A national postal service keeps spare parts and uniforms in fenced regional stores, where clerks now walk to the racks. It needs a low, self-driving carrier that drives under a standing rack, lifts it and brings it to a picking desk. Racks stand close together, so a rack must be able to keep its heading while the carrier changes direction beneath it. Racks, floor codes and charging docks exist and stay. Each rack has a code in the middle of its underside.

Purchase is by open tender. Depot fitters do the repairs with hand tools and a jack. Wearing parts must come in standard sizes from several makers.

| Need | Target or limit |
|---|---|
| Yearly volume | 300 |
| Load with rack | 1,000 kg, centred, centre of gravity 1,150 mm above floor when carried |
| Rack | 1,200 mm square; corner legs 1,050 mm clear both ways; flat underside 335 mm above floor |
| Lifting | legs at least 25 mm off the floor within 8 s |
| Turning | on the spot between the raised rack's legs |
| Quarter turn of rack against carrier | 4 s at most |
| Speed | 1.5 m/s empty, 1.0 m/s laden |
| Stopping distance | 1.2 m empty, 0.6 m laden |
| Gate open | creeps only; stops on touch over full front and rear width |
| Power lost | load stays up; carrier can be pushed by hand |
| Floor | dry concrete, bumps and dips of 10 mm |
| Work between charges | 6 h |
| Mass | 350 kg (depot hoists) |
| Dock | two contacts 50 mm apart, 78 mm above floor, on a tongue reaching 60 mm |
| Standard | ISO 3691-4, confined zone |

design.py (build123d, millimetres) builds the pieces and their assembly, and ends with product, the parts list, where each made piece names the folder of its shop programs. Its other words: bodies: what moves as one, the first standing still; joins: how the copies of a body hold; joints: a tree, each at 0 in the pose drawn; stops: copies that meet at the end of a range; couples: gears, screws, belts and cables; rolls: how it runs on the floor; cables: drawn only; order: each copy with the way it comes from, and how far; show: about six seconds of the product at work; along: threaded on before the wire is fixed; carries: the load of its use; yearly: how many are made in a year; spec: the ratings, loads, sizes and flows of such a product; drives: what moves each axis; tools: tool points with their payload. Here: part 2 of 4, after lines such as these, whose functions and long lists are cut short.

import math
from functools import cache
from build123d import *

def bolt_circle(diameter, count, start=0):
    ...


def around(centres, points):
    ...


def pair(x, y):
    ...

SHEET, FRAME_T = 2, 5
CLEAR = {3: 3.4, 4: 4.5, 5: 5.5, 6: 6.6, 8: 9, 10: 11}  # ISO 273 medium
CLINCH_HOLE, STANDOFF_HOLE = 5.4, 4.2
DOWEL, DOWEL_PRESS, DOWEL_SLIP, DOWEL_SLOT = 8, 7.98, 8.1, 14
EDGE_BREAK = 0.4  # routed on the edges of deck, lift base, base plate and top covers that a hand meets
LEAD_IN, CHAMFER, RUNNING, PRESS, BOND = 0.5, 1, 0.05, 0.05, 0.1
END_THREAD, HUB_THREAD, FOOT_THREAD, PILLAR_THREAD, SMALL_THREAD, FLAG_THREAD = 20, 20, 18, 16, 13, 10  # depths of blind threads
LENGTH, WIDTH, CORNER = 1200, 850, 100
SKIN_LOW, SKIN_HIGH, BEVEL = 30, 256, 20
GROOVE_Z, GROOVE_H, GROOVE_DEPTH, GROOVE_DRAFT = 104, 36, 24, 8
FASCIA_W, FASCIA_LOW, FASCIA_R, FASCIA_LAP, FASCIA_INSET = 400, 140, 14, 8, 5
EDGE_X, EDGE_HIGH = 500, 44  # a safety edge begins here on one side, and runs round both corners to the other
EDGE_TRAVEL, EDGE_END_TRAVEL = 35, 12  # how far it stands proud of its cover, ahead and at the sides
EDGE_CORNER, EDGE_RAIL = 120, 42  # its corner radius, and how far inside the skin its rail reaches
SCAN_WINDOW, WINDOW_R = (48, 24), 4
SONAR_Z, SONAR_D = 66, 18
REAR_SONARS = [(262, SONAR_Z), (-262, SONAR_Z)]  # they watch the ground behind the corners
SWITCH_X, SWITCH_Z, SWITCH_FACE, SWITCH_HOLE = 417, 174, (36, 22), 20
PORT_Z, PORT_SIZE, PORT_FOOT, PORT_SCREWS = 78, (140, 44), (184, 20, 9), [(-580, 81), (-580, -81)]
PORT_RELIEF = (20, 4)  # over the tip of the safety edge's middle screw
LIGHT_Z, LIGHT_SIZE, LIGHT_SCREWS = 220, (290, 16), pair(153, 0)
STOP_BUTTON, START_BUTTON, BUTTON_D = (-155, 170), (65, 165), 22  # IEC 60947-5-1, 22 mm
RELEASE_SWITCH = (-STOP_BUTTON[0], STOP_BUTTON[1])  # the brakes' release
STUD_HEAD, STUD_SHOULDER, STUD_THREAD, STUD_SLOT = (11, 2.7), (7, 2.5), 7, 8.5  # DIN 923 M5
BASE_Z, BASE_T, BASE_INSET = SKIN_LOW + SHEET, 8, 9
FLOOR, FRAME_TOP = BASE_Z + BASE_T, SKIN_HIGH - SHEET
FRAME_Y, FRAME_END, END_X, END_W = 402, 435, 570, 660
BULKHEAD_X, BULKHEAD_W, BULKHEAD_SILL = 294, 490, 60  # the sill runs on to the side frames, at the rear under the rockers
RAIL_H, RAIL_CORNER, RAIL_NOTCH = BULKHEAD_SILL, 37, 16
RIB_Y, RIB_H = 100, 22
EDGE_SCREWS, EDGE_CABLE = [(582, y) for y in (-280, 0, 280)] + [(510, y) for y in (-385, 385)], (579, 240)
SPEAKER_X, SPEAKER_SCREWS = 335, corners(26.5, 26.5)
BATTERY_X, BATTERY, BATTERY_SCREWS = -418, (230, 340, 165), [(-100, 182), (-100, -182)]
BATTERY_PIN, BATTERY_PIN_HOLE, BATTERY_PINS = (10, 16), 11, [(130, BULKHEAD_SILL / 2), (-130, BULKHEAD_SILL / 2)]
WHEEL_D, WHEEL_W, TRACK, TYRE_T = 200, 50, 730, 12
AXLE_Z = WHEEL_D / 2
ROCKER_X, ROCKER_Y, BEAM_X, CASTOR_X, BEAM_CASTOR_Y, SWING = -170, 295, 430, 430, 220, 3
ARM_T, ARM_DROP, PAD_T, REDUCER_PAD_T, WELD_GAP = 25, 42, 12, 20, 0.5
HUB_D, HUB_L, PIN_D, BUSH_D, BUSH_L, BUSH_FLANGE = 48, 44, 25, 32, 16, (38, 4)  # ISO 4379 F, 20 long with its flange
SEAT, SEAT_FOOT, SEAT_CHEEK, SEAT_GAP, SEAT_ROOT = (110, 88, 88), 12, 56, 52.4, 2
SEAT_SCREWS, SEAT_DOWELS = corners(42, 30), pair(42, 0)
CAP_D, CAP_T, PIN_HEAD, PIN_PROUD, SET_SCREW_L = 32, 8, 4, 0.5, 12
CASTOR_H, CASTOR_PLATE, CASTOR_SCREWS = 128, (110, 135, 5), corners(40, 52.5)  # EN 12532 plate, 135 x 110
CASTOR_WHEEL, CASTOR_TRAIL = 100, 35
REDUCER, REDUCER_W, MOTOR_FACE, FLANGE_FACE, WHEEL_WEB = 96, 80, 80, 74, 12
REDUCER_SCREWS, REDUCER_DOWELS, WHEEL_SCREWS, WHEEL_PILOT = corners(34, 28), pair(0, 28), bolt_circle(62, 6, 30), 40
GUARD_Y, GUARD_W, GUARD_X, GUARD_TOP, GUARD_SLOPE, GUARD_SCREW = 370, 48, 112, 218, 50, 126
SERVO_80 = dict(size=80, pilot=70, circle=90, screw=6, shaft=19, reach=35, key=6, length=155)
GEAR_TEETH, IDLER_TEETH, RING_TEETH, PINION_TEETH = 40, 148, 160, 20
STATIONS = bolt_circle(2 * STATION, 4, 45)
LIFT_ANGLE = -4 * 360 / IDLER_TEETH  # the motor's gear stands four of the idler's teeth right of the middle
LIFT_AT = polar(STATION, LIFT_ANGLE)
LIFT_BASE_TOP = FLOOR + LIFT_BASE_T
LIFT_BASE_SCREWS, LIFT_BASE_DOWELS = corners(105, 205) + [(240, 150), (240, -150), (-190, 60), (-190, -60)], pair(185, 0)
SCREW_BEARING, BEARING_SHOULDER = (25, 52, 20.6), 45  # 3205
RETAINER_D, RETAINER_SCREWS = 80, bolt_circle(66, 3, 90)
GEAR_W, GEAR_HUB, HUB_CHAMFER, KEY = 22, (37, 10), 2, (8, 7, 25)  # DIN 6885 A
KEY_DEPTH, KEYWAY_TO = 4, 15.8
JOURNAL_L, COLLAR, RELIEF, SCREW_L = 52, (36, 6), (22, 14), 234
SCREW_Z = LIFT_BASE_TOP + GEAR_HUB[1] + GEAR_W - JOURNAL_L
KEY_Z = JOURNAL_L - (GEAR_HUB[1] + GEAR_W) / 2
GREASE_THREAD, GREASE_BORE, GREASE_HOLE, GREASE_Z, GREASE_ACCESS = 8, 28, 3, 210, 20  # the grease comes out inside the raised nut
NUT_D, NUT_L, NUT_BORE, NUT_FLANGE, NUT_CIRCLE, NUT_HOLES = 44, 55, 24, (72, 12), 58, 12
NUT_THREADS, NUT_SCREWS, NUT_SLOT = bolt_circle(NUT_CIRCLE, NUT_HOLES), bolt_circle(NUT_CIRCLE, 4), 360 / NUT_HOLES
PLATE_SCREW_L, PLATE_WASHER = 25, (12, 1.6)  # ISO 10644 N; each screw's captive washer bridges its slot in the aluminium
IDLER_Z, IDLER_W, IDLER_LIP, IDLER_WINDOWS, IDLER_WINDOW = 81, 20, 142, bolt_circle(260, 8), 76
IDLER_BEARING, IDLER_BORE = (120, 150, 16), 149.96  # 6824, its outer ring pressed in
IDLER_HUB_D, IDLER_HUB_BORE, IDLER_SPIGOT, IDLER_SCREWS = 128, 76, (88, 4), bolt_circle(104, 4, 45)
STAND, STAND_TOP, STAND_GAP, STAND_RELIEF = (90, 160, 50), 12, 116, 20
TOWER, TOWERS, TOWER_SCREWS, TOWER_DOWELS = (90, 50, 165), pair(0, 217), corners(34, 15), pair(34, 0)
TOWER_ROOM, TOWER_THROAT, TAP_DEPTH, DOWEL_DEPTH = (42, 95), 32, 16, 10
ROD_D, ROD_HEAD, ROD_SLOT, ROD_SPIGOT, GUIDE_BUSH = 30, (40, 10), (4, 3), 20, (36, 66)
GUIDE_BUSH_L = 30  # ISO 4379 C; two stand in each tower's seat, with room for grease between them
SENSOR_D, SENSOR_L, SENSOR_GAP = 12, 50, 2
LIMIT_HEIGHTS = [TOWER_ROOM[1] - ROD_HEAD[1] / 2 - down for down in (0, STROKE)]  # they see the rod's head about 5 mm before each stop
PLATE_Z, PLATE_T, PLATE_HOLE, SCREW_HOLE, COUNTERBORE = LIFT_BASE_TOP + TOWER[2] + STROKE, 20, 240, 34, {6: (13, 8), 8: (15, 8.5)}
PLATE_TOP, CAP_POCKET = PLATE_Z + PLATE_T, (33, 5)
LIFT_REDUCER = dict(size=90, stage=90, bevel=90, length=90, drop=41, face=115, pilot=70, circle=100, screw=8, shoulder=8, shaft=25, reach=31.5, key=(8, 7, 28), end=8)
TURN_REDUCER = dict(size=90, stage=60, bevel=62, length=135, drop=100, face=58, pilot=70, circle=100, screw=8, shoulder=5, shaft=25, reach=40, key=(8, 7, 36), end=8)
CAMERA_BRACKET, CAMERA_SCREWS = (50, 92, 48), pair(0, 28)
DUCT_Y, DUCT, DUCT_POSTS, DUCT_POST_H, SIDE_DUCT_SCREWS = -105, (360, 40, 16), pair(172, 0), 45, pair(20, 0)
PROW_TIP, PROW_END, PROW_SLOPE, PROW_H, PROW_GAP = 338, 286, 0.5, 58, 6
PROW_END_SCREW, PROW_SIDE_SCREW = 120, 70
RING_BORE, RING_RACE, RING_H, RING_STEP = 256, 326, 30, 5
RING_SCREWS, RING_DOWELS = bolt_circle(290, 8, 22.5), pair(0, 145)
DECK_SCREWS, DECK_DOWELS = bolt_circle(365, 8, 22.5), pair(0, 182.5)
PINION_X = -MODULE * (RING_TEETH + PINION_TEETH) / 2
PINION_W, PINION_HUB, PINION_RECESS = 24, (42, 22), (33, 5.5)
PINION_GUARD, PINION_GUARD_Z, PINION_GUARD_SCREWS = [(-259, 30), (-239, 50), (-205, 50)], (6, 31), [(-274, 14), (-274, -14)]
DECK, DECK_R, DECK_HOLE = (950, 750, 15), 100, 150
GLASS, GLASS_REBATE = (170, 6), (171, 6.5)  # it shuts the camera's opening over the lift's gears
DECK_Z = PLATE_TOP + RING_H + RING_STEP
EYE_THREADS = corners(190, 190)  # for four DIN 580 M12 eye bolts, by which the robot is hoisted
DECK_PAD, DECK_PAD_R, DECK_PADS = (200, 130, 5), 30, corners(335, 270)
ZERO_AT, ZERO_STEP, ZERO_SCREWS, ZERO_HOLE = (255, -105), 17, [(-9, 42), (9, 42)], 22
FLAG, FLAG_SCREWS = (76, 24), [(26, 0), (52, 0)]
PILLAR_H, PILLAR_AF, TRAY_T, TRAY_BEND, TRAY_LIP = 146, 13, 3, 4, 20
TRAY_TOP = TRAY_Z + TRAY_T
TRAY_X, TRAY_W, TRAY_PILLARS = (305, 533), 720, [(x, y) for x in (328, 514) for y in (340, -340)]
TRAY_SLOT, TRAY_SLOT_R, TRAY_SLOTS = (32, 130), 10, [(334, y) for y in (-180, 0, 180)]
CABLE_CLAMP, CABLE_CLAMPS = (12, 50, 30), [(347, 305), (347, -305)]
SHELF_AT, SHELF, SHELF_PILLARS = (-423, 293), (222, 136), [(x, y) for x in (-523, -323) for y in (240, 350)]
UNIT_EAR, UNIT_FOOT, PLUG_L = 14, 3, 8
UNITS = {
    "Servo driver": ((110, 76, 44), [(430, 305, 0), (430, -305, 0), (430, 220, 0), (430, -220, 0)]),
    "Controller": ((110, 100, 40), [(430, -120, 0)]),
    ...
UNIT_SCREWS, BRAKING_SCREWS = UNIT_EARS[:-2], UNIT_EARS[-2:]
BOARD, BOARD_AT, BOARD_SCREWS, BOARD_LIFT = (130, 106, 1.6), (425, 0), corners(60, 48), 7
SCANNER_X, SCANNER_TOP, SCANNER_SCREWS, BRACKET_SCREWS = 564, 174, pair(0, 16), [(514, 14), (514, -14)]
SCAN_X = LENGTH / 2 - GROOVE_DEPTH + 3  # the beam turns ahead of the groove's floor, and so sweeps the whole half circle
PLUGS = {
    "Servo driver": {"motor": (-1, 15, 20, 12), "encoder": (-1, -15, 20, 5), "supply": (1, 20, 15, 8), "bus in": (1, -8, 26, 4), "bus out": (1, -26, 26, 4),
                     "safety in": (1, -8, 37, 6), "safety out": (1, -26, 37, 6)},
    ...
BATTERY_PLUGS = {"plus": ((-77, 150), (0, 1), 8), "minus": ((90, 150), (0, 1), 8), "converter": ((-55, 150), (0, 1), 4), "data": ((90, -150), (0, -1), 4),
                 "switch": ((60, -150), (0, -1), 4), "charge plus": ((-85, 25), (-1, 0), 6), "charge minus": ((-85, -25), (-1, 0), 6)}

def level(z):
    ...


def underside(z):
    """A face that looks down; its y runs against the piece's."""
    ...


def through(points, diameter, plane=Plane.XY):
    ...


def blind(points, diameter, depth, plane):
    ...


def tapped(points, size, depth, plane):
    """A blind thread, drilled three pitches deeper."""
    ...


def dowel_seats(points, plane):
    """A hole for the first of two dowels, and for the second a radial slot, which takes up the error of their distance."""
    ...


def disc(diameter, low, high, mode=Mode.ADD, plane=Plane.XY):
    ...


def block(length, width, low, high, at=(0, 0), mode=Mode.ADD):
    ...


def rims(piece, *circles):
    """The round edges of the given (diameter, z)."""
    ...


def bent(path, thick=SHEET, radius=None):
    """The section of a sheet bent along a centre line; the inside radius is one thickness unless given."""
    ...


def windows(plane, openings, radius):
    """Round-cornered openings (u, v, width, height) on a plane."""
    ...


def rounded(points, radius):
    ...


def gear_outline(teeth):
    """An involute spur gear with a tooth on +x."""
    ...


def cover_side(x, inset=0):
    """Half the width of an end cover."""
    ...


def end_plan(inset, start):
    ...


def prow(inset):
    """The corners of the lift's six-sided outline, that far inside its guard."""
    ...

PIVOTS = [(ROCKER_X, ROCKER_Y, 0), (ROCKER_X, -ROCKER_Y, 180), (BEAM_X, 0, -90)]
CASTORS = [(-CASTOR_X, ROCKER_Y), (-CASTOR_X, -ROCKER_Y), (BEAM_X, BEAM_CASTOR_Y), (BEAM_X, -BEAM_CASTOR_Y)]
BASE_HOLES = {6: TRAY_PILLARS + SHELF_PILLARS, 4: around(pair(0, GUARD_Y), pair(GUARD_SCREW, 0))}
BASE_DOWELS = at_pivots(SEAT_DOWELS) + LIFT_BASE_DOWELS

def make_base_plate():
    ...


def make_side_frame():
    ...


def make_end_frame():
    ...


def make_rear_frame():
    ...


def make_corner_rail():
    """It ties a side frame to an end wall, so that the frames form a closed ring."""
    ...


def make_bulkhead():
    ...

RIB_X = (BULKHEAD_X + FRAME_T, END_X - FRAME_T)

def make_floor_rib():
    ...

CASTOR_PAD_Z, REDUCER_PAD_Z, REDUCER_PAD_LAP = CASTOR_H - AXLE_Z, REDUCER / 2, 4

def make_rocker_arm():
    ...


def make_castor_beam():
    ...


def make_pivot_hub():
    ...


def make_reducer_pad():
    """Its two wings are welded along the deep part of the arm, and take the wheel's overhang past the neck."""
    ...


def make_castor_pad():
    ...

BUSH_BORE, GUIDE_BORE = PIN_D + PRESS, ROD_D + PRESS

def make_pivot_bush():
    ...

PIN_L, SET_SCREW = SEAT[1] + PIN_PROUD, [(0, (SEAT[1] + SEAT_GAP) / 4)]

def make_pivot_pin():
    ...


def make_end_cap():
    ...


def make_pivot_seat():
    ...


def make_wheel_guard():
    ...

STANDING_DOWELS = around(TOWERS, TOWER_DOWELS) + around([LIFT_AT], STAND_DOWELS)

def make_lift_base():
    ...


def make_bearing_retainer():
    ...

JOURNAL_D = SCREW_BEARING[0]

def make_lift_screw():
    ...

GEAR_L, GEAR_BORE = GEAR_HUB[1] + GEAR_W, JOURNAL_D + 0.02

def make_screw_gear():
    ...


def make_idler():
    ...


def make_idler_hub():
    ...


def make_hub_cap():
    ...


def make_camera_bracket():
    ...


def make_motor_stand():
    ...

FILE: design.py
def make_guide_tower():
    length, width, height = TOWER
    with BuildPart() as tower:
        block(length, width, 0, height)
        Hole(TOWER_THROAT / 2)
        blind([(0, 0)], *TOWER_ROOM, underside(0))
        blind([(0, 0)], *GUIDE_BUSH, level(height))
        chamfer(rims(tower, (GUIDE_BUSH[0], height), (TOWER_ROOM[0], 0)), CHAMFER)
        tapped(TOWER_SCREWS, 8, FOOT_THREAD, underside(0))
        blind(TOWER_DOWELS, DOWEL_SLIP, DOWEL_DEPTH, underside(0))
        blind([(0, z) for z in LIMIT_HEIGHTS], SENSOR_D, length / 2, Plane.YZ.offset(length / 2))  # M12x1 for the limit switches
    return tower.part


def make_guide_bush():
    with BuildPart() as bush:
        disc(GUIDE_BUSH[0] + PRESS, 0, GUIDE_BUSH_L)
        Hole(GUIDE_BORE / 2)
        chamfer(bush.edges().filter_by(GeomType.CIRCLE), LEAD_IN)
    return bush.part


ROD_L = PLATE_Z - LIFT_BASE_TOP - TOWER_ROOM[1]
ROD_END = ROD_L + PLATE_T - CAP_POCKET[1] - 0.5


def make_guide_rod():
    with BuildPart() as rod:
        disc(ROD_HEAD[0], -ROD_HEAD[1], 0)
        disc(ROD_D - RUNNING, 0, ROD_L)
        disc(ROD_SPIGOT - RUNNING, ROD_L, ROD_END)
        chamfer(rims(rod, (ROD_HEAD[0], -ROD_HEAD[1]), (ROD_D - RUNNING, ROD_L), (ROD_SPIGOT - RUNNING, ROD_END)), CHAMFER)
        tapped([(0, 0)], 8, END_THREAD, level(ROD_END))
        block(ROD_HEAD[0], ROD_SLOT[0], -ROD_HEAD[1], ROD_SLOT[1] - ROD_HEAD[1], mode=Mode.SUBTRACT)  # a driver holds it here while its cap screw is tightened
    return rod.part


def make_cable_duct():
    length, width, height = DUCT
    side = (width - SHEET) / 2
    with BuildPart() as duct:
        extrude(Plane.YZ * bent([(-side, height), (-side, SHEET / 2), (side, SHEET / 2), (side, height)]), length / 2, both=True)
        through(DUCT_POSTS, CLEAR[5])
        through(SIDE_DUCT_SCREWS, CLEAR[4])
        extrude(windows(Plane.XY, [(x, y, 8, 4) for x in (-120, -40, 40, 120) for y in (-7, 7)], 1), SHEET, mode=Mode.SUBTRACT)  # for cable ties
    return duct.part


def prow_planes(inset):
    """Where the screws of one half of the guard go in, at the middle of the lift plate's edge; z points outward."""
    end, tip = prow(inset)[0][0], prow(0)[1][1]
    planes = [Plane((s * end, PROW_END_SCREW, PLATE_T / 2), z_dir=(s, 0, 0)) for s in (1, -1)]
    return planes + [Plane((s * PROW_SIDE_SCREW, tip - PROW_SLOPE * PROW_SIDE_SCREW, PLATE_T / 2), z_dir=(s * PROW_SLOPE, 1, 0)).offset(-inset) for s in (1, -1)]


PROW_THREADS = [Plane(Rot(0, 0, turn) * plane.location) for turn in (0, 180) for plane in prow_planes(SHEET)]
PLATE_SCREWS, TURN_SCREWS = around(STATIONS, NUT_SCREWS), around([(PINION_X, 0)], bolt_circle(TURN_REDUCER["circle"], 4, 45))
BRACKET_THREADS = around([ZERO_AT], ZERO_SCREWS) + PINION_GUARD_SCREWS


def nut_slots(width):
    """The four curved slots round a lift screw."""
    with BuildSketch() as slots:
        with PolarLocations(0, len(NUT_SCREWS)):
            SlotArc(Edge.make_circle(NUT_CIRCLE / 2, start_angle=-NUT_SLOT / 2, end_angle=NUT_SLOT / 2), width)
    return slots.sketch


def make_lift_plate():
    top = level(PLATE_T)
    with BuildPart() as plate:
        extrude(rounded(prow(SHEET), 2 * SHEET), PLATE_T)
        Hole(PLATE_HOLE / 2)
        through(STATIONS, SCREW_HOLE)
        through([ZERO_AT], ZERO_HOLE)
        through(TOWERS, ROD_SPIGOT)
        blind(TOWERS, *CAP_POCKET, top)
        through([(PINION_X, 0)], TURN_REDUCER["pilot"])
        through(TURN_SCREWS, CLEAR[8])
        blind(TURN_SCREWS, *COUNTERBORE[8], top)
        for width, depth in ((CLEAR[6], PLATE_T), COUNTERBORE[6]):
            for x, y in STATIONS:
                extrude(Pos(x, y, PLATE_T) * nut_slots(width), depth, dir=(0, 0, -1), mode=Mode.SUBTRACT)
        through(RING_SCREWS, 8)
        through(BRACKET_THREADS, 5)
        dowel_seats(RING_DOWELS, top)
        for plane in PROW_THREADS:
            tapped([(0, 0)], 5, SMALL_THREAD, plane)
    return plate.part


def make_lift_guard():
    path = prow(SHEET / 2)[:3]
    with BuildPart() as guard:
        extrude(level(PLATE_T) * bent([(path[0][0], 0.5), *path, (path[2][0], 0.5)]), PROW_H, dir=(0, 0, -1))
        for plane in prow_planes(0):
            blind([(0, 0)], CLEAR[5], SHEET, plane)
    return guard.part


# ---- Turntable and deck

PINION_L, PINION_BORE = PINION_HUB[1] + PINION_W, TURN_REDUCER["shaft"] + 0.02
COUNTERSINK, SUNK_HEAD = 18, 17.9  # ISO 10642 M8


def make_turn_pinion():
    with BuildPart() as pinion:
        extrude(level(PINION_HUB[1]) * gear_outline(PINION_TEETH), PINION_W)
        disc(PINION_HUB[0], 0, PINION_HUB[1])
        Hole(PINION_BORE / 2)
        blind([(0, 0)], *PINION_RECESS, level(PINION_L))
        chamfer(rims(pinion, (PINION_BORE, 0), (PINION_HUB[0], 0)), LEAD_IN)
        block(KEYWAY_TO, TURN_REDUCER["key"][0], 0, PINION_L, at=(KEYWAY_TO / 2, 0), mode=Mode.SUBTRACT)
    return pinion.part


def make_pinion_cap():
    with BuildPart() as cap:
        disc(CAP_D, 0, CAP_T)
        with Locations((0, 0, CAP_T)):
            CounterSinkHole(CLEAR[8] / 2, COUNTERSINK / 2, counter_sink_angle=90)
    return cap.part


def make_pinion_guard():
    (back, _), (low, high), screw = PINION_GUARD[0], PINION_GUARD_Z, PINION_GUARD_SCREWS[0]
    with BuildPart() as guard:
        extrude(level(low) * bent([(x, -y) for x, y in PINION_GUARD[::-1]] + PINION_GUARD), high - low, dir=(0, 0, 1))
        extrude(Plane.XZ * bent([(back, low), (back, SHEET / 2), (screw[0] - 8, SHEET / 2)]), screw[1] + 10, both=True)
        through(PINION_GUARD_SCREWS, CLEAR[5])
    return guard.part


FLAG_PLACE = Pos(*ZERO_AT) * Rot(0, 0, math.degrees(math.atan2(ZERO_AT[1], ZERO_AT[0])))
FLAG_THREADS = [tuple((FLAG_PLACE * Pos(x, y)).position)[:2] for x, y in FLAG_SCREWS]


def deck_blank():
    with BuildPart() as blank:
        extrude(windows(Plane.XY, [(0, 0, *DECK[:2])], DECK_R), DECK[2])
        Hole(DECK_HOLE / 2)
        through(STATIONS, GREASE_ACCESS)  # a grease gun reaches the lift screws' nipples
    return blank.part


def make_deck():
    with BuildPart() as deck:
        add(deck_blank())
        chamfer([edge for face in deck.faces().filter_by(Plane.XY) for edge in face.outer_wire().edges()], EDGE_BREAK)
        blind([(0, 0)], *GLASS_REBATE, level(DECK[2]))
        chamfer(rims(deck, (GLASS_REBATE[0], DECK[2])), EDGE_BREAK)
        through(EYE_THREADS, 12)
        with Locations([(x, y, DECK[2]) for x, y in DECK_SCREWS]):
            CounterSinkHole(CLEAR[8] / 2, COUNTERSINK / 2, counter_sink_angle=90)
        dowel_seats([(x, -y) for x, y in DECK_DOWELS], underside(0))
        tapped([(x, -y) for x, y in FLAG_THREADS], 4, FLAG_THREAD, underside(0))
    return deck.part


def make_deck_pad():
    with BuildPart() as pad:
        extrude(windows(Plane.XY, [(0, 0, *DECK_PAD[:2])], DECK_PAD_R), DECK_PAD[2])
    return pad.part


def make_zero_flag():
    with BuildPart() as flag:
        extrude(windows(Plane.XY, [((FLAG[0] - FLAG[1]) / 2, 0, *FLAG)], 3), -SHEET)
        through(FLAG_SCREWS, CLEAR[4])
    return flag.part


def make_zero_bracket():
    foot, rise = ZERO_SCREWS[0][1], ZERO_SCREWS[0][1] / 2 + 2
    with BuildPart() as bracket:
        extrude(Plane.YZ * bent([(foot + 10, SHEET / 2), (rise, SHEET / 2), (rise, ZERO_STEP + SHEET / 2), (-14, ZERO_STEP + SHEET / 2)]), 18, both=True)
        Hole((SENSOR_D + 0.5) / 2)
        through(ZERO_SCREWS, CLEAR[5])
    return bracket.part


# ---- Carriers of the electrics

def make_pillar():
    with BuildPart() as pillar:
        with BuildSketch():
            RegularPolygon(PILLAR_AF / 2, 6, major_radius=False)
        extrude(amount=PILLAR_H)
        for end in (underside(0), level(PILLAR_H)):
            tapped([(0, 0)], 6, PILLAR_THREAD, end)
    return pillar.part


TRAY_NUTS = [(x, y) for x, y in UNIT_SCREWS if x > 0] + BRACKET_SCREWS + CABLE_CLAMPS
SHELF_NUTS = [(x, y) for x, y in UNIT_SCREWS if x < 0]


def make_tray():
    rear, front, low = TRAY_X[0] + TRAY_T / 2, TRAY_X[1] - TRAY_T / 2, TRAY_T - TRAY_LIP
    with BuildPart() as tray:
        extrude(Plane.XZ * bent([(rear, low), (rear, TRAY_T / 2), (front, TRAY_T / 2), (front, low)], TRAY_T, TRAY_BEND), TRAY_W / 2, both=True)
        extrude(windows(Plane.XY, [(x, y, *TRAY_SLOT) for x, y in TRAY_SLOTS], TRAY_SLOT_R), TRAY_T, mode=Mode.SUBTRACT)
        through(TRAY_PILLARS, CLEAR[6])
        through(TRAY_NUTS, CLINCH_HOLE)
        through(around([BOARD_AT], BOARD_SCREWS), STANDOFF_HOLE)
    return tray.part


def make_power_shelf():
    with BuildPart() as shelf:
        extrude(windows(Plane.XY, [(*SHELF_AT, *SHELF)], 8), TRAY_T)
        through(SHELF_PILLARS, CLEAR[6])
        through(SHELF_NUTS, CLINCH_HOLE)
    return shelf.part


def make_scanner_bracket():
    high, low, step = TRAY_TOP + SHEET / 2, SCANNER_TOP + SHEET / 2, TRAY_X[1] + 2 * SHEET
    with BuildPart() as bracket:
        extrude(Plane.XZ * bent([(BRACKET_SCREWS[0][0] - 10, high), (step, high), (step, low), (SCANNER_X + 20, low)]), 25, both=True)
        through(BRACKET_SCREWS + around([(SCANNER_X, 0)], SCANNER_SCREWS), CLEAR[4])
    return bracket.part


def make_io_board():
    with BuildPart() as board:
        block(*BOARD[:2], 0, BOARD[2])
        through(BOARD_SCREWS, 3.2)
    return board.part


# ---- Standard parts

def hexagon(across_flats, low, high, mode=Mode.ADD):
    with BuildSketch() as outline:
        RegularPolygon(across_flats / 2, 6, major_radius=False)
    extrude(level(low) * outline.sketch, high - low, mode=mode)


@cache
def socket_screw(size, length):
    head, key = {4: (7, 3), 5: (8.5, 4), 6: (10, 5), 8: (13, 6), 10: (16, 8)}[size]  # ISO 4762
    with BuildPart() as screw:
        disc(size, -length, 0)
        disc(head, 0, size)
        chamfer(rims(screw, (size, -length), (head, size)), 0.08 * size)
        hexagon(key, 0.45 * size, size, Mode.SUBTRACT)
    return screw.part


@cache
def button_screw(size, length):
    head, high, key = {3: (5.6, 2.4, 2), 4: (7.6, 2.2, 2.5), 5: (9.5, 2.75, 3), 6: (10.5, 3.3, 4), 8: (14, 4.4, 5)}[size]  # ISO 7380; M3: ISO 7045
    with BuildPart() as screw:
        with BuildSketch(Plane.XZ):
            with BuildLine():
                Polyline((0.65 * key, high), (0, high), (0, -length), (0.4 * size, -length), (size / 2, 0.1 * size - length), (size / 2, 0), (head / 2, 0), (head / 2, 0.15 * high))
                ThreePointArc((head / 2, 0.15 * high), (0.38 * head, 0.65 * high), (0.65 * key, high))
            make_face()
        revolve(axis=Axis.Z)
        hexagon(key, 0.4 * high, high, Mode.SUBTRACT)
    return screw.part


@cache
def countersunk_screw(length):
    sunk = (SUNK_HEAD - 8) / 2  # ISO 10642 M8
    with BuildPart() as screw:
        with BuildSketch(Plane.XZ):
            Polygon((0, 0), (0, -length), (3.2, -length), (4, 0.8 - length), (4, -sunk), (SUNK_HEAD / 2, 0), align=None)
        revolve(axis=Axis.Z)
        hexagon(5, -3.5, 0, Mode.SUBTRACT)
    return screw.part


def make_plate_screw():
    (across, thick), plain = PLATE_WASHER, socket_screw(6, PLATE_SCREW_L)
    with BuildPart() as screw:
        disc(across, 0, thick)
        add(Pos(0, 0, thick) * plain)
    return screw.part


def make_skin_screw():
    (head, high), (shoulder, long) = STUD_HEAD, STUD_SHOULDER
    with BuildPart() as screw:
        disc(5, -STUD_THREAD, 0)
        disc(shoulder, 0, long)
        disc(head, long, long + high)
        chamfer(rims(screw, (5, -STUD_THREAD), (head, long + high)), LEAD_IN)
        block(head, 1.2, long + high / 2, long + high, mode=Mode.SUBTRACT)
    return screw.part


@cache
def nut(size, across_flats, high):
    with BuildPart() as piece:
        hexagon(across_flats, 0, high)
        Hole(size / 2)
    return piece.part


def make_dowel():
    with BuildPart() as pin:
        disc(DOWEL, 0, 2 * DOWEL)
        chamfer(pin.edges().filter_by(GeomType.CIRCLE), 0.8)
    return pin.part


def make_clinch_nut():
    with BuildPart() as piece:
        disc(7.9, 0, 2)
        disc(CLINCH_HOLE, -0.9, 0)
        Hole(2)
    return piece.part


def make_board_standoff():
    with BuildPart() as piece:
        disc(STANDOFF_HOLE, 0, TRAY_T + BOARD_LIFT)
        Hole(1.5)
    return piece.part


def make_duct_post():
    with BuildPart() as post:
        hexagon(8, 0, DUCT_POST_H)
        disc(5, -8, 0)
        blind([(0, 0)], 5, 10, level(DUCT_POST_H))
    return post.part


def make_set_screw():
    with BuildPart() as screw:  # ISO 4026 M6
        disc(6, -SET_SCREW_L, 0)
        chamfer(rims(screw, (6, -SET_SCREW_L)), 0.6)
        hexagon(3, -4.5, 0, Mode.SUBTRACT)
    return screw.part


def make_grommet():
    wall, lip = 1.5, 3
    ring = lambda z, grow: windows(level(z), [(0, 0, *(size + 2 * grow for size in TRAY_SLOT))], TRAY_SLOT_R + grow)
    with BuildPart() as grommet:
        extrude(ring(0, 0), TRAY_T)
        extrude(ring(0, lip), -wall)
        extrude(ring(TRAY_T, lip), wall)
        extrude(ring(0, -wall), 2 * TRAY_T, both=True, mode=Mode.SUBTRACT)
    return grommet.part


def make_cable_clamp():
    length, width, height = CABLE_CLAMP
    with BuildPart() as clamp:
        extrude(windows(Plane.XY, [(0, 0, length, width)], 3), height)
        for _, y, z, cable in (PLUGS["Servo driver"][name] for name in ("motor", "encoder")):
            through([(y, z)], cable, Plane.YZ)
            block(length, width / 2 - abs(y), z - 0.5, z + 0.5, at=(0, math.copysign(width / 2 + abs(y), y) / 2), mode=Mode.SUBTRACT)
        Hole(CLEAR[4] / 2)
    return clamp.part


def parallel_key(shaft, key, middle, depth):
    """A round-ended key that lies on +x of a shaft along z."""
    width, height, length = key
    with BuildSketch() as outline:
        SlotOverall(length, width, rotation=90)
    extrude(Plane.YZ.offset(shaft / 2 - depth) * Pos(0, middle) * outline.sketch, height)


def make_key():
    with BuildPart() as key:
        parallel_key(JOURNAL_D, KEY, KEY_Z, KEY_DEPTH)
    return key.part


NIPPLE_THREAD, NIPPLE_HEAD = 6, 3


def make_grease_nipple():
    with BuildPart() as nipple:  # DIN 3405 A, M6
        hexagon(7, 0, NIPPLE_HEAD)
        disc(6, -NIPPLE_THREAD, 0)
        with Locations((0, 0, NIPPLE_HEAD)):
            CounterSinkHole(1, 3, counter_sink_angle=120)
    return nipple.part


def make_deck_glass():
    with BuildPart() as glass:
        disc(GLASS[0], 0, GLASS[1])
        chamfer(glass.edges().filter_by(GeomType.CIRCLE), LEAD_IN)
    return glass.part


def make_blanking_plug():
    with BuildPart() as plug:
        disc(GREASE_ACCESS + 6, 0, SHEET)
        disc(GREASE_ACCESS + 0.5, -10, 0)
        chamfer(rims(plug, (GREASE_ACCESS + 6, SHEET), (GREASE_ACCESS + 0.5, -10)), CHAMFER)
    return plug.part


def bearing_ring(size, race, ball, rows, outer):
    """One ring of a sealed ball bearing; the outer ring carries balls and seals."""
    bore, outside, width = size
    with BuildPart() as ring:
        disc(outside if outer else race, 0, width)
        Hole((race + 0.1 if outer else bore) / 2)
        chamfer(rims(ring, *((outside if outer else bore, z) for z in (0, width))), LEAD_IN)
        with Locations([(0, 0, width * (k + 0.5) / rows) for k in range(rows)]):
            Torus(race / 2 + ball / 4, ball / 2 + (0 if outer else 0.05), mode=Mode.ADD if outer else Mode.SUBTRACT)
    return ring.part


# ---- Bought drive units

def rotor_steps(servo):
    """Diameter, low and high end of shaft, magnets, brake disc and encoder disc."""
    size, length = servo["size"], servo["length"]
    return [(servo["shaft"], 12 - length, 0), (0.5 * size, -0.52 * length, -18), (0.6 * size, -0.68 * length, -0.62 * length), (0.45 * size, 18 - length, 21 - length)]


def motor_plugs(servo):
    """The middles of the power and the encoder plug."""
    return [(-10, servo["size"] / 2 + 8, -45), (10, servo["size"] / 2 + 8, 17 - servo["length"])]


MOTOR_FLANGE, MOTOR_TAIL, MOTOR_PILOT, MOTOR_PLUG = 10, 35, 3, (16, 16, 20)


def servo_case(servo):
    size, length, holes = servo["size"], servo["length"], bolt_circle(servo["circle"], 4, 45)
    with BuildPart() as case:
        block(size, size, MOTOR_TAIL - length, 0)
        chamfer(case.edges().filter_by(Axis.Z), 4)
        for x, y in holes:
            block(24, 24, -length, -MOTOR_FLANGE, at=(x + math.copysign(5.5, x), y + math.copysign(5.5, y)), mode=Mode.SUBTRACT)
        disc(size - 12, -length, MOTOR_TAIL - length)
        disc(servo["pilot"] - RUNNING, 0, MOTOR_PILOT)
        chamfer(rims(case, (size - 12, -length), (servo["pilot"] - RUNNING, MOTOR_PILOT)), 1)
        through(holes, CLEAR[servo["screw"]])
        for x, y, z in motor_plugs(servo):
            block(MOTOR_PLUG[0], MOTOR_PLUG[1] + 12, z - MOTOR_PLUG[2] / 2, z + MOTOR_PLUG[2] / 2, at=(x, y - 6))
        for diameter, low, high in rotor_steps(servo):
            disc(diameter + 0.1, low - 0.1, high + (MOTOR_PILOT if high == 0 else 0.1), Mode.SUBTRACT)
    return case.part


def servo_rotor(servo):
    with BuildPart() as rotor:
        disc(servo["shaft"], 0, servo["reach"])
        chamfer(rims(rotor, (servo["shaft"], servo["reach"])), 1)
        for step in rotor_steps(servo):
            disc(*step)
        parallel_key(servo["shaft"], (servo["key"], servo["key"], servo["reach"] - 12), servo["reach"] / 2 + 3, 0.6 * servo["key"])
    return rotor.part


def input_steps(servo, length):
    """Coupling hub, bearing and bevel pinion of a reducer's input, measured from the motor's face."""
    return [(servo["shaft"] + 14, 6, servo["reach"] + 4), (servo["shaft"] + 22, 16, 28), (servo["shaft"], servo["reach"] + 4, length)]


def reducer_input(servo, length):
    with BuildPart() as hub:
        for step in input_steps(servo, length):
            disc(*step)
        disc(servo["shaft"], 0, servo["reach"] + 1, Mode.SUBTRACT)
        reach = servo["shaft"] / 2 + servo["key"] / 2
        block(reach, servo["key"], 0, servo["reach"] + 1, at=(reach / 2, 0), mode=Mode.SUBTRACT)
    return hub.part


def motor_plane(face, drop=0):
    return Plane((face, 0, -drop), x_dir=(0, 1, 0), z_dir=(1, 0, 0))


def motor_adapter(servo, plane, depth, length):
    """A reducer's flange for its servo, with the room of the input."""
    with BuildSketch() as outline:
        Rectangle(servo["size"], servo["size"])
        chamfer(outline.vertices(), 4)
    extrude(plane * outline.sketch, -depth)
    blind([(0, 0)], servo["pilot"], MOTOR_PILOT + 1, plane)
    blind(bolt_circle(servo["circle"], 4, 45), servo["screw"], 14, plane)
    blind([(0, 0)], servo["shaft"] + 14, 7, plane)
    blind([(0, 0)], servo["shaft"] + 0.1, length + 10, plane)
    for diameter, low, high in input_steps(servo, length):
        disc(diameter + 0.1, -high - 0.1, 0.1 - low, Mode.SUBTRACT, plane)


WHEEL_SHAFT = [(50, -30, FLANGE_FACE - 14), (68, 22, 44)]  # shaft and taper roller bearings
WHEEL_INPUT = MOTOR_FACE - WHEEL_SHAFT[0][0] / 2 - 1
REDUCER_FACES = [Plane((0, s * REDUCER / 2, 0), x_dir=(1, 0, 0), z_dir=(0, s, 0)) for s in (1, -1)]


def make_drive_reducer():
    with BuildPart() as case:
        block(REDUCER, REDUCER, -REDUCER_W / 2, REDUCER_W / 2)
        chamfer(case.edges().filter_by(Axis.Z), 5)
        disc(REDUCER - 6, REDUCER_W / 2, FLANGE_FACE - 15)
        motor_adapter(SERVO_80, motor_plane(MOTOR_FACE), MOTOR_FACE - REDUCER / 2, WHEEL_INPUT)
        for face in REDUCER_FACES:
            blind(REDUCER_SCREWS, 8, TAP_DEPTH, face)
            blind(REDUCER_DOWELS, DOWEL, DOWEL, face)
        for diameter, low, high in WHEEL_SHAFT:
            disc(diameter + 0.1, low - 0.1, high + 0.1, Mode.SUBTRACT)
    return case.part


def make_drive_output():
    with BuildPart() as flange:
        for step in WHEEL_SHAFT:
            disc(*step)
        disc(80, FLANGE_FACE - 14, FLANGE_FACE)
        disc(WHEEL_PILOT - RUNNING, FLANGE_FACE, FLANGE_FACE + 8)
        chamfer(rims(flange, (WHEEL_PILOT - RUNNING, FLANGE_FACE + 8)), 1)
        blind(WHEEL_SCREWS, 8, 14, level(FLANGE_FACE))
    return flange.part


def output_steps(reducer):
    journal = reducer["shaft"] + 10
    return [(journal, 8 - reducer["length"], reducer["shoulder"]), (journal + 14, -24, -8)]


def input_length(reducer):
    return reducer["face"] - output_steps(reducer)[0][0] / 2 - 1


def keyed_reducer(reducer, servo):
    with BuildPart() as case:
        block(reducer["size"], reducer["size"], -reducer["stage"], 0)
        block(reducer["bevel"], reducer["bevel"], -reducer["length"], 0)
        chamfer(case.edges().filter_by(Axis.Z), 2)
        disc(reducer["pilot"] - RUNNING, 0, MOTOR_PILOT)
        chamfer(rims(case, (reducer["pilot"] - RUNNING, MOTOR_PILOT)), 1)
        motor_adapter(servo, motor_plane(reducer["face"], reducer["drop"]), reducer["face"] - reducer["bevel"] / 2, input_length(reducer))
        blind(bolt_circle(reducer["circle"], 4, 45), reducer["screw"], TAP_DEPTH, Plane.XY)
        for diameter, low, high in output_steps(reducer):
            disc(diameter + 0.1, low - 0.1, high + 0.1, Mode.SUBTRACT)
    return case.part


def keyed_output(reducer):
    end = reducer["shoulder"] + reducer["reach"]
    with BuildPart() as shaft:
        for step in output_steps(reducer):
            disc(*step)
        disc(reducer["shaft"], reducer["shoulder"], end)
        chamfer(rims(shaft, (reducer["shaft"], end)), 1)
        parallel_key(reducer["shaft"], reducer["key"], end - reducer["reach"] / 2, 0.6 * reducer["key"][1])
        blind([(0, 0)], reducer["end"], END_THREAD, level(end))
    return shaft.part


WHEEL_IN = TRACK / 2 - ROCKER_Y - WHEEL_W / 2


def make_wheel_hub():
    rim = WHEEL_D - 2 * TYRE_T
    with BuildPart() as hub:
        disc(rim, WHEEL_IN, WHEEL_IN + WHEEL_W)
        disc(rim - 16, WHEEL_IN, FLANGE_FACE, Mode.SUBTRACT)
        disc(rim - 16, FLANGE_FACE + WHEEL_WEB, WHEEL_IN + WHEEL_W, Mode.SUBTRACT)
        Hole(WHEEL_PILOT / 2)
        through(WHEEL_SCREWS, CLEAR[8])
        through(bolt_circle(122, 6), 26)
    return hub.part


def make_tyre():
    with BuildPart() as tyre:
        disc(WHEEL_D, WHEEL_IN, WHEEL_IN + WHEEL_W)
        fillet(tyre.edges().filter_by(GeomType.CIRCLE), 4)
        Hole(WHEEL_D / 2 - TYRE_T)
    return tyre.part


CASTOR_RACE_Z, CASTOR_CROWN_Z, KINGPIN, CASTOR_AXLE, CASTOR_SPAN = 113, 105, 24, 14, 64


def make_castor_plate():
    with BuildPart() as plate:
        extrude(windows(level(CASTOR_H), [(0, 0, *CASTOR_PLATE[:2])], 12), -CASTOR_PLATE[2])
        disc(84, CASTOR_RACE_Z, CASTOR_H)
        disc(KINGPIN, CASTOR_CROWN_Z - 1, CASTOR_RACE_Z)
        disc(KINGPIN + 12, CASTOR_CROWN_Z - 4, CASTOR_CROWN_Z - 0.1)
        through(CASTOR_SCREWS, CLEAR[10])
    return plate.part


def make_castor_fork():
    axle, top = (-CASTOR_TRAIL, CASTOR_WHEEL / 2), CASTOR_RACE_Z - 0.05
    leg = [(26, top), (-36, top), (axle[0] - 16, axle[1] - 14), (axle[0] + 10, axle[1] - 14), (26, CASTOR_CROWN_Z - 6)]
    with BuildPart() as fork:
        extrude(Plane.XZ * rounded(leg, 6), CASTOR_SPAN / 2 + 6, both=True)
        block(2 * CASTOR_WHEEL, CASTOR_SPAN, 0, CASTOR_CROWN_Z, mode=Mode.SUBTRACT)
        disc(88, CASTOR_CROWN_Z, top)
        Hole(KINGPIN / 2 + 0.05)
        disc(CASTOR_AXLE, -CASTOR_SPAN / 2 - 10, CASTOR_SPAN / 2 + 10, plane=Plane.XZ.shift_origin((axle[0], 0, axle[1])))
    return fork.part


def make_castor_wheel():
    side = CASTOR_SPAN / 2 - 0.1
    with BuildPart() as wheel:
        for low, high in ((3, side - 1.4), (1.4 - side, -3)):
            disc(CASTOR_WHEEL, low, high)
        fillet(wheel.edges().filter_by(GeomType.CIRCLE), 5)
        disc(36, -side, side)
        Hole(CASTOR_AXLE / 2 + 0.05)
    return wheel.part


RING_BALL, RING_COUNTERBORE = 12, (14, 9)


def make_ring_inner():
    with BuildPart() as ring:
        disc(RING_RACE - 1, 0, RING_H)
        Hole(RING_BORE / 2)
        with Locations((0, 0, (RING_H + RING_STEP) / 2)):
            Torus(RING_RACE / 2, RING_BALL / 2 + 0.05, mode=Mode.SUBTRACT)
        through(RING_SCREWS, CLEAR[8])
        blind(RING_SCREWS, *RING_COUNTERBORE, level(RING_H))
        blind(RING_DOWELS, DOWEL, DOWEL, underside(0))
    return ring.part


def make_ring_gear():
    top = level(RING_H + RING_STEP)
    with BuildPart() as ring:
        extrude(level(RING_STEP) * gear_outline(RING_TEETH), RING_H)
        Hole((RING_RACE + 1) / 2)
        with Locations((0, 0, (RING_H + RING_STEP) / 2)):
            Torus(RING_RACE / 2, RING_BALL / 2)
        blind(DECK_SCREWS, 8, END_THREAD, top)
        blind(DECK_DOWELS, DOWEL, DOWEL, top)
    return ring.part


# ---- Bought electrics

def cased_unit(name, ribs=0, round_body=False):
    """A unit on a mounting foot, with its keyed plugs."""
    length, width, height = UNITS[name][0]
    with BuildPart() as unit:
        extrude(windows(Plane.XY, [(0, 0, length + 2 * UNIT_EAR + 12, width)], 3), UNIT_FOOT)
        extrude(windows(Plane.XY, [(0, 0, length, width)], width / 3 if round_body else 2), height)
        for k in range(ribs):
            block(length - 24, 3, height - 6, height, at=(0, 7 * (k - (ribs - 1) / 2)), mode=Mode.SUBTRACT)
        for end, y, z, cable in PLUGS[name].values():
            block(2 * PLUG_L, cable + 5, z - cable / 2 - 2.5, z + cable / 2 + 2.5, at=(end * length / 2, y))
        through(pair(length / 2 + UNIT_EAR, 0), CLEAR[4])
    return unit.part


BATTERY_EAR, BATTERY_PLUG = 4, 16

def make_battery():
    length, width, height = BATTERY
    with BuildPart() as pack:
        extrude(windows(Plane.XY, [(0, 0, length, width)], 6), height)
        block(24, 2 * BATTERY_SCREWS[0][1] + 24, 0, BATTERY_EAR, at=(BATTERY_SCREWS[0][0], 0))
        with Locations([Plane.YZ.offset(length / 2) * Pos(y, z) for y, z in BATTERY_PINS]):
            Cylinder(BATTERY_PIN[0] / 2, BATTERY_PIN[1], align=(Align.CENTER, Align.CENTER, Align.MIN))
        chamfer(pack.edges().group_by(Axis.X)[-1], 3)
        extrude(windows(level(height), [(0, y, 110, 30) for y in (-90, 90)], 10), -18, mode=Mode.SUBTRACT)  # grips to carry it
        extrude(windows(Plane.YZ.offset(-length / 2), [(0, height / 2, 110, 30)], 10), 18, mode=Mode.SUBTRACT)  # and one to draw it out
        for at, _, cable in BATTERY_PLUGS.values():
            block(BATTERY_PLUG, BATTERY_PLUG, height, height + BATTERY_PLUG, at=at)
        through(BATTERY_SCREWS, CLEAR[8])
    return pack.part


PORT_DEPTH, CONTACTS, CONTACT = LENGTH / 2 - END_X - 1, pair(25, 0), (36, 24, 3)


def make_charge_port():
    """It stands on the base plate in the battery's doorway; z points out of the robot."""
    (width, depth, high), sole = PORT_FOOT, FLOOR - PORT_Z
    with BuildPart() as port:
        extrude(windows(Plane.XY, [(0, 0, *PORT_SIZE)], WINDOW_R), PORT_DEPTH)
        block(PORT_SIZE[0] - 2 * WINDOW_R, -sole, 0, depth, at=(0, sole / 2))
        block(width, high, 0, depth, at=(0, sole + high / 2))
        block(*PORT_RELIEF, 0, depth, at=(0, sole + PORT_RELIEF[1] / 2), mode=Mode.SUBTRACT)
        extrude(windows(level(PORT_DEPTH), [(x, y, *CONTACT[:2]) for x, y in CONTACTS], 2), -CONTACT[2] - 2, mode=Mode.SUBTRACT)
        through([(y, -x - END_X) for x, y in PORT_SCREWS], CLEAR[5], Plane.XZ)
    return port.part


def make_charge_contact():
    with BuildPart() as contact:
        extrude(windows(level(PORT_DEPTH - 2), [(0, 0, *CONTACT[:2])], 2), -CONTACT[2])
    return contact.part


CAMERA_FLANGE, CAMERA_PLUG = 3, (13, -29, 22)


def make_camera():
    with BuildPart() as camera:
        extrude(windows(Plane.XY, [(0, 0, 40, 72)], 3), CAMERA_FLANGE)
        extrude(windows(Plane.XY, [(0, 0, 40, 42)], 3), 31)
        disc(28, 31, 43)
        disc(20, 41, 43, Mode.SUBTRACT)
        block(10, 2 * PLUG_L, CAMERA_PLUG[2] - 5, CAMERA_PLUG[2] + 5, at=(CAMERA_PLUG[0], CAMERA_PLUG[1] + PLUG_L))
        through(CAMERA_SCREWS, CLEAR[4])
    return camera.part


SCANNER_SIZE, SCANNER_LOW, SCAN_HEAD = 50, 130, (40, 21)


def make_scanner():
    (head, high), column = SCAN_HEAD, END_X - SHEET - SCANNER_X + SCANNER_SIZE / 2
    with BuildPart() as scanner:
        extrude(windows(level(SCANNER_LOW), [(0, 0, SCANNER_SIZE, SCANNER_SIZE)], 5), SCANNER_TOP - SCANNER_LOW)
        extrude(windows(level(GROOVE_Z - high / 2), [((column - SCANNER_SIZE) / 2, 0, column, SCANNER_SIZE)], 5), SCANNER_LOW - GROOVE_Z + high / 2)
        with Locations((SCAN_X - SCANNER_X, 0, GROOVE_Z)):
            Cylinder(head / 2, high)
        blind(SCANNER_SCREWS, 4, 8, level(SCANNER_TOP))
    return scanner.part


def barrel_sensor(size, length):
    """A threaded sensor that looks along +z from z = 0."""
    with BuildPart() as sensor:
        disc(size, 8 - length, 0)
        disc(size - 3, -length, 8 - length)
        chamfer(rims(sensor, (size, 0)), LEAD_IN)
    return sensor.part


SONAR_L, SONAR_FACE, BUTTON_THREAD, STOP_DEPTH, START_DEPTH, SWITCH_DEPTH = 56, LENGTH / 2 - 2, 14, 32, 28, 18


def make_stop_button():
    """Its mushroom stands 15 proud of the cover, free for a palm and for the twist that releases it, and behind the safety edge's face."""
    with BuildPart() as button:
        disc(28, 0, 5)
        disc(18, 5, 12)
        disc(32, 12, 20)
        fillet(rims(button, (32, 20)), 5)
        disc(BUTTON_D, -BUTTON_THREAD, 0)
        disc(BUTTON_D - 2, -STOP_DEPTH, -BUTTON_THREAD)
    return button.part


def make_release_switch():
    with BuildPart() as switch:
        disc(25, 0, 4)
        chamfer(rims(switch, (25, 4)), 1)
        disc(BUTTON_D, -BUTTON_THREAD, 0)
        disc(BUTTON_D - 4, -START_DEPTH, -BUTTON_THREAD)
        block(2, 8, -10, 4, mode=Mode.SUBTRACT)
    return switch.part


def make_start_button():
    with BuildPart() as button:
        disc(25, 0, 2.5)
        chamfer(rims(button, (25, 2.5)), 1)
        disc(17, 2.5, 4)
        disc(BUTTON_D, -BUTTON_THREAD, 0)
        disc(BUTTON_D - 4, -START_DEPTH, -BUTTON_THREAD)
    return button.part


def make_power_switch():
    with BuildPart() as switch:
        extrude(windows(Plane.XY, [(0, 0, *SWITCH_FACE)], 2), 2)
        rocker = [(-14, 2), (14, 2), (14, 5.5), (0, 3.5), (-14, 2.8)]
        extrude(Plane.XZ * rounded(rocker, 0.3), 7.5, both=True)
        disc(SWITCH_HOLE - 1, -SWITCH_DEPTH, 0)
    return switch.part


LIGHT_DEPTH, LIGHT_THREAD, LIGHT_INSERT = 12, 10, 6


def make_light_bar():
    with BuildPart() as bar:
        extrude(windows(Plane.XY, [(0, 0, 2 * LIGHT_SCREWS[0][0] + 14, LIGHT_SIZE[1] + 6)], 3), -LIGHT_DEPTH)
        extrude(windows(Plane.XY, [(0, 0, LIGHT_SIZE[0] - 0.8, LIGHT_SIZE[1] - 0.8)], WINDOW_R), SHEET + 1.5)
        blind(LIGHT_SCREWS, LIGHT_INSERT, LIGHT_THREAD, Plane.XY)
    return bar.part


def make_light_insert():
    with BuildPart() as insert:
        disc(LIGHT_INSERT, -LIGHT_THREAD, 0)
        Hole(2)
    return insert.part


SPEAKER_H = 26


def make_speaker():
    with BuildPart() as speaker:
        extrude(windows(Plane.XY, [(0, 0, 66, 66)], 6), 3)
        with BuildSketch(Plane.XZ):
            Polygon((0, 3), (29, 3), (18, 14), (20, 14), (20, SPEAKER_H), (0, SPEAKER_H), align=None)
        revolve(axis=Axis.Z)
        Cone(26, 8, 9, align=(Align.CENTER, Align.CENTER, Align.MIN), mode=Mode.SUBTRACT)
        through(SPEAKER_SCREWS, CLEAR[4])
    return speaker.part


ANTENNA_BASE, ANTENNA_ROD = (20, 16), (10, 110)


def make_antenna():
    with BuildPart() as antenna:
        hexagon(ANTENNA_BASE[0], 0, ANTENNA_BASE[1])
        disc(ANTENNA_ROD[0], 0, ANTENNA_ROD[1])
        fillet(rims(antenna, ANTENNA_ROD), 4)
        disc(8, -BASE_T, 0)
    return antenna.part


def make_safety_edge():
    """One moulding round both corners, on a rail that lies under the base plate."""
    nose = LENGTH / 2 + EDGE_TRAVEL
    start_y, nose_y = (cover_side(x, -EDGE_END_TRAVEL) for x in (EDGE_X, nose))
    with BuildPart() as edge:
        with BuildSketch(level(SKIN_LOW)) as plan:
            Polygon((EDGE_X, -start_y), (nose, -nose_y), (nose, nose_y), (EDGE_X, start_y), align=None)
            fillet(plan.vertices().group_by(Axis.X)[-1], EDGE_CORNER)
        extrude(amount=EDGE_HIGH - SKIN_LOW - 2)
        fillet(edge.edges().filter_by(Plane.XY).filter_by_position(Axis.X, EDGE_X + 1, LENGTH), 3)
        extrude(level(BASE_Z) * end_plan(BASE_INSET - 0.5, EDGE_X - 1), FLOOR, mode=Mode.SUBTRACT)  # room for the base plate
        extrude(end_plan(EDGE_RAIL, EDGE_X - 1), FLOOR, mode=Mode.SUBTRACT)
        disc(7, BASE_Z, FLOOR + 4, plane=Plane((*EDGE_CABLE, 0)))
        through(EDGE_SCREWS, CLEAR[5])
    return edge.part


# ---- Places

FLIP, HERE = Rot(180, 0, 0), Location()
ENDS = [HERE, Rot(0, 0, 180)]  # front and rear, or left and right


def down(points, z, frames=(HERE,)):
    """Places on the height z, as for screws that go in from above."""
    return [frame * Pos(x, y, z) for frame in frames for x, y in points]


def up(points, z, frames=(HERE,)):
    return [place * FLIP for place in down(points, z, frames)]


def facing(origin, z_dir, x_dir):
    return Plane(origin, x_dir=x_dir, z_dir=z_dir).location


def upright(x):
    """On a face that looks forward: its x runs to the left, its y is the height."""
    return Plane.YZ.offset(x).location


SIDES = (1, -1)
SEATS = [Pos(x, y, FLOOR) * Rot(0, 0, turn) for x, y, turn in PIVOTS]
PIVOT_AXES = [seat * Pos(0, 0, AXLE_Z - FLOOR) * Rot(90, 0, 0) for seat in SEATS]
CASTOR_PLACES = down(CASTORS, 0)
REDUCER_PADS = down([(0, s * ROCKER_Y) for s in SIDES], AXLE_Z + REDUCER_PAD_Z)
DRIVES = [Pos(0, s * ROCKER_Y, AXLE_Z) * Rot(-90 * s, 0, 0) for s in SIDES]
STAND_PLACE = Pos(*LIFT_AT, LIFT_BASE_TOP)
LIFT_DRIVE = STAND_PLACE * facing((0, 0, STAND[2]), (0, 0, -1), (0, 1, 0))
LIFT_SHAFT = STAND_PLACE * Pos(0, 0, STAND[2]) * Rot(0, 0, LIFT_ANGLE + 180 / GEAR_TEETH) * FLIP
TURN_DRIVE = facing((PINION_X, 0, PLATE_Z), (0, 0, 1), (0, -1, 0))
TURN_SHAFT = Pos(PINION_X, 0, PLATE_Z) * Rot(0, 0, 180 / PINION_TEETH)
MOTORS = [*(facing((MOTOR_FACE, s * ROCKER_Y, AXLE_Z), (-1, 0, 0), (0, -1, 0)) for s in SIDES),
          STAND_PLACE * facing((0, LIFT_REDUCER["face"], STAND[2] + LIFT_REDUCER["drop"]), (0, -1, 0), (0, 0, -1))]
TURN_MOTOR = facing((PINION_X, -TURN_REDUCER["face"], PLATE_Z - TURN_REDUCER["drop"]), (0, 1, 0), (-1, 0, 0))
PINION_SEAT = TURN_REDUCER["shoulder"] + PINION_L - PINION_RECESS[1]
BEARING_Z = LIFT_BASE_TOP - SCREW_BEARING[2]
CAPS = [*down([(0, 0)], SEAT[1] / 2 + PIN_PROUD, PIVOT_AXES), *up(STATIONS, BEARING_Z), LIFT_SHAFT * Pos(0, 0, LIFT_REDUCER["shoulder"] + GEAR_L), *down(TOWERS, PLATE_TOP - CAP_POCKET[1])]
DOWELS = [*down(BASE_DOWELS, BASE_Z), *down(REDUCER_DOWELS, -DOWEL, REDUCER_PADS),
          *down(STANDING_DOWELS, LIFT_BASE_TOP - DOWEL), *down(RING_DOWELS, PLATE_TOP - DOWEL), *down(DECK_DOWELS, DECK_Z - DOWEL)]
BRACKET_Z = IDLER_Z + IDLER_BEARING[2] + FRAME_T
CAMERA_Z = BRACKET_Z + CAMERA_BRACKET[2]
CAMERAS = [Pos(0, 0, CAMERA_Z - SHEET) * Rot(0, 180, 0), Pos(0, 0, CAMERA_Z)]
DUCT_Z, SIDE_DUCTS = LIFT_BASE_TOP + DUCT_POST_H, down(pair(0, GUARD_Y), GUARD_TOP + SHEET / 2)
GUARDS = down(pair(0, GUARD_Y), FLOOR)
GUARD_NUTS = [nut for guard, duct in zip(GUARDS, SIDE_DUCTS) for nut in up(SIDE_DUCT_SCREWS, -SHEET, [duct]) + down(pair(GUARD_SCREW, 0), SHEET, [guard])]
LIMITS = [facing((ROD_HEAD[0] / 2 + SENSOR_GAP, TOWERS[1][1], LIFT_BASE_TOP + z), (-1, 0, 0), (0, 1, 0)) for z in LIMIT_HEIGHTS]
SENSORS = [*LIMITS, Pos(*ZERO_AT, DECK_Z - SHEET - SENSOR_GAP)]
SENSOR_NUT_H = 6
SENSOR_NUTS = [*(place * Pos(0, 0, ROD_HEAD[0] / 2 + SENSOR_GAP - TOWER[0] / 2) * FLIP for place in LIMITS), Pos(*ZERO_AT, PLATE_TOP + ZERO_STEP + SHEET), Pos(*ZERO_AT, PLATE_TOP + ZERO_STEP) * FLIP]
FASCIAS = [end * upright(LENGTH / 2 - FASCIA_INSET) for end in ENDS]
STOPS, STARTS, RELEASES = (down([button], 0, FASCIAS) for button in (STOP_BUTTON, START_BUTTON, RELEASE_SWITCH))
LIGHTS, PORT = down([(0, LIGHT_Z)], -SHEET, FASCIAS), ENDS[1] * upright(END_X) * Pos(0, PORT_Z)
SONARS = down([(0, SONAR_Z)], 0, [upright(SONAR_FACE)]) + down(REAR_SONARS, 0, [ENDS[1] * upright(SONAR_FACE)])
SONAR_NUTS = down([(0, 0)], END_X - SONAR_FACE, SONARS) + up([(0, 0)], END_X - FRAME_T - SONAR_FACE, SONARS)
UNIT_PLACES = {name: [Pos(x, y, FLOOR if name == "Braking unit" else TRAY_TOP) * Rot(0, 0, turn) for x, y, turn in places] for name, (_, places) in UNITS.items()}
SUNK = (COUNTERSINK - SUNK_HEAD) / 2
BOARD_PLACE, BATTERY_PLACE = Pos(*BOARD_AT, TRAY_TOP + BOARD_LIFT), Pos(BATTERY_X, 0, FLOOR)


def at(places, piece):
    return [place * piece for place in places]


if __name__ == "__main__":
    assembly = Compound(children=[
        Pos(0, 0, BASE_Z) * make_base_plate(),  # Base plate-1
        *at(ENDS, make_side_frame()),  # Side frame
        ENDS[0] * make_end_frame(),  # End frame-1
        ENDS[1] * make_rear_frame(),  # Rear frame-1
        *at([end * Pos(0, 0, FLOOR + RAIL_H / 2) * side for end in ENDS for side in (HERE, FLIP)], make_corner_rail()),  # Corner rail
        *at([end * upright(BULKHEAD_X) * Pos(0, FLOOR) for end in ENDS], make_bulkhead()),  # Bulkhead
        *at([Pos(sum(RIB_X) / 2, s * RIB_Y, FLOOR) * Rot(90, 0, 0) for s in SIDES], make_floor_rib()),  # Floor rib
        *at(DOWELS, make_dowel()),  # Dowel
        *at(SEATS, make_pivot_seat()),  # Pivot seat
        *at(down(SEAT_SCREWS, SEAT_FOOT, SEATS), socket_screw(8, 20)),  # Seat screw
        *at(down([(0, 0)], -SEAT[1] / 2, PIVOT_AXES), make_pivot_pin()),  # Pivot pin
        *at(down(SET_SCREW, AXLE_Z - FLOOR + (PIN_D - RUNNING) / 2 + SET_SCREW_L, SEATS), make_set_screw()),  # Set screw
        *at(CAPS, make_end_cap()),  # End cap
        *at(down([(0, 0)], CAP_T, CAPS), socket_screw(8, 20)),  # Cap screw
        *at([Pos(ROCKER_X, s * ROCKER_Y, AXLE_Z) * Rot(90, 0, 0) for s in SIDES], make_rocker_arm()),  # Rocker arm
        PIVOT_AXES[2] * make_castor_beam(),  # Castor beam-1
        *at(PIVOT_AXES, make_pivot_hub()),  # Pivot hub
        *at([axis * side * Pos(0, 0, HUB_L / 2) for axis in PIVOT_AXES for side in (HERE, FLIP)], make_pivot_bush()),  # Pivot bush
        *at(REDUCER_PADS, make_reducer_pad()),  # Reducer pad
        *at(down(CASTORS, CASTOR_H), make_castor_pad()),  # Castor pad
        *at(CASTOR_PLACES, make_castor_plate()),  # Castor plate
        *at(CASTOR_PLACES, make_castor_fork()),  # Castor fork
        *at([place * Pos(-CASTOR_TRAIL, 0, CASTOR_WHEEL / 2) * Rot(90, 0, 0) for place in CASTOR_PLACES], make_castor_wheel()),  # Castor wheel
        *at(up(CASTOR_SCREWS, CASTOR_H - CASTOR_PLATE[2], CASTOR_PLACES), socket_screw(10, 16)),  # Castor screw
        *at(DRIVES, make_drive_reducer()),  # Drive reducer
        *at(MOTORS[:2], reducer_input(SERVO_80, WHEEL_INPUT)),  # Drive input
        *at(DRIVES, make_drive_output()),  # Drive output
        *at(down(REDUCER_SCREWS, REDUCER_PAD_T, REDUCER_PADS), socket_screw(8, 35)),  # Reducer screw
        *at(MOTORS, servo_case(SERVO_80)),  # Servo
        *at(MOTORS, servo_rotor(SERVO_80)),  # Servo rotor
        *at(up(bolt_circle(SERVO_80["circle"], 4, 45), -MOTOR_FLANGE, MOTORS), socket_screw(6, 20)),  # Servo screw
        *at(DRIVES, make_wheel_hub()),  # Wheel hub
        *at(DRIVES, make_tyre()),  # Tyre
        *at(down(WHEEL_SCREWS, FLANGE_FACE + WHEEL_WEB, DRIVES), socket_screw(8, 25)),  # Wheel screw
        *at(GUARDS, make_wheel_guard()),  # Wheel guard
        *at(up(BASE_HOLES[4], BASE_Z), button_screw(4, 12)),  # Wheel guard screw
        Pos(0, 0, FLOOR) * make_lift_base(),  # Lift base-1
        *at(up(LIFT_BASE_SCREWS, BASE_Z), button_screw(8, 25)),  # Lift base screw
        *at(down(STATIONS, BEARING_Z), bearing_ring(SCREW_BEARING, 38, 7, 2, True)),  # Screw bearing outer
        *at(down(STATIONS, BEARING_Z), bearing_ring(SCREW_BEARING, 38, 7, 2, False)),  # Screw bearing inner
        *at(down(STATIONS, LIFT_BASE_TOP), make_bearing_retainer()),  # Bearing retainer
        *at(down(around(STATIONS, RETAINER_SCREWS), LIFT_BASE_TOP + FRAME_T), button_screw(5, 16)),  # Retainer screw
        *at(down(STATIONS, SCREW_Z), make_lift_screw()),  # Lift screw
        *at(down(STATIONS, SCREW_Z + SCREW_L), make_grease_nipple()),  # Grease nipple
        *at(down(STATIONS, SCREW_Z), make_key()),  # Key
        *at([*down(STATIONS, LIFT_BASE_TOP), LIFT_SHAFT * Pos(0, 0, LIFT_REDUCER["shoulder"])], make_screw_gear()),  # Screw gear
        Pos(0, 0, LIFT_BASE_TOP) * make_idler_hub(),  # Idler hub-1
        Pos(0, 0, IDLER_Z) * bearing_ring(IDLER_BEARING, 131, 9, 1, True),  # Idler bearing outer-1
        Pos(0, 0, IDLER_Z) * bearing_ring(IDLER_BEARING, 131, 9, 1, False),  # Idler bearing inner-1
        Pos(0, 0, IDLER_Z) * make_idler(),  # Idler-1
        Pos(0, 0, BRACKET_Z - FRAME_T) * make_hub_cap(),  # Hub cap-1
        Pos(0, 0, BRACKET_Z) * make_camera_bracket(),  # Camera bracket-1
        *at(down(IDLER_SCREWS, BRACKET_Z + SHEET), socket_screw(6, 45)),  # Hub screw
        *at(CAMERAS, make_camera()),  # Camera
        *at(down(CAMERA_SCREWS, CAMERA_Z + CAMERA_FLANGE), socket_screw(4, 12)),  # Camera screw
        *at(up(CAMERA_SCREWS, CAMERA_Z - SHEET - CAMERA_FLANGE), nut(4, 7, 3.2)),  # Camera nut
        STAND_PLACE * make_motor_stand(),  # Motor stand-1
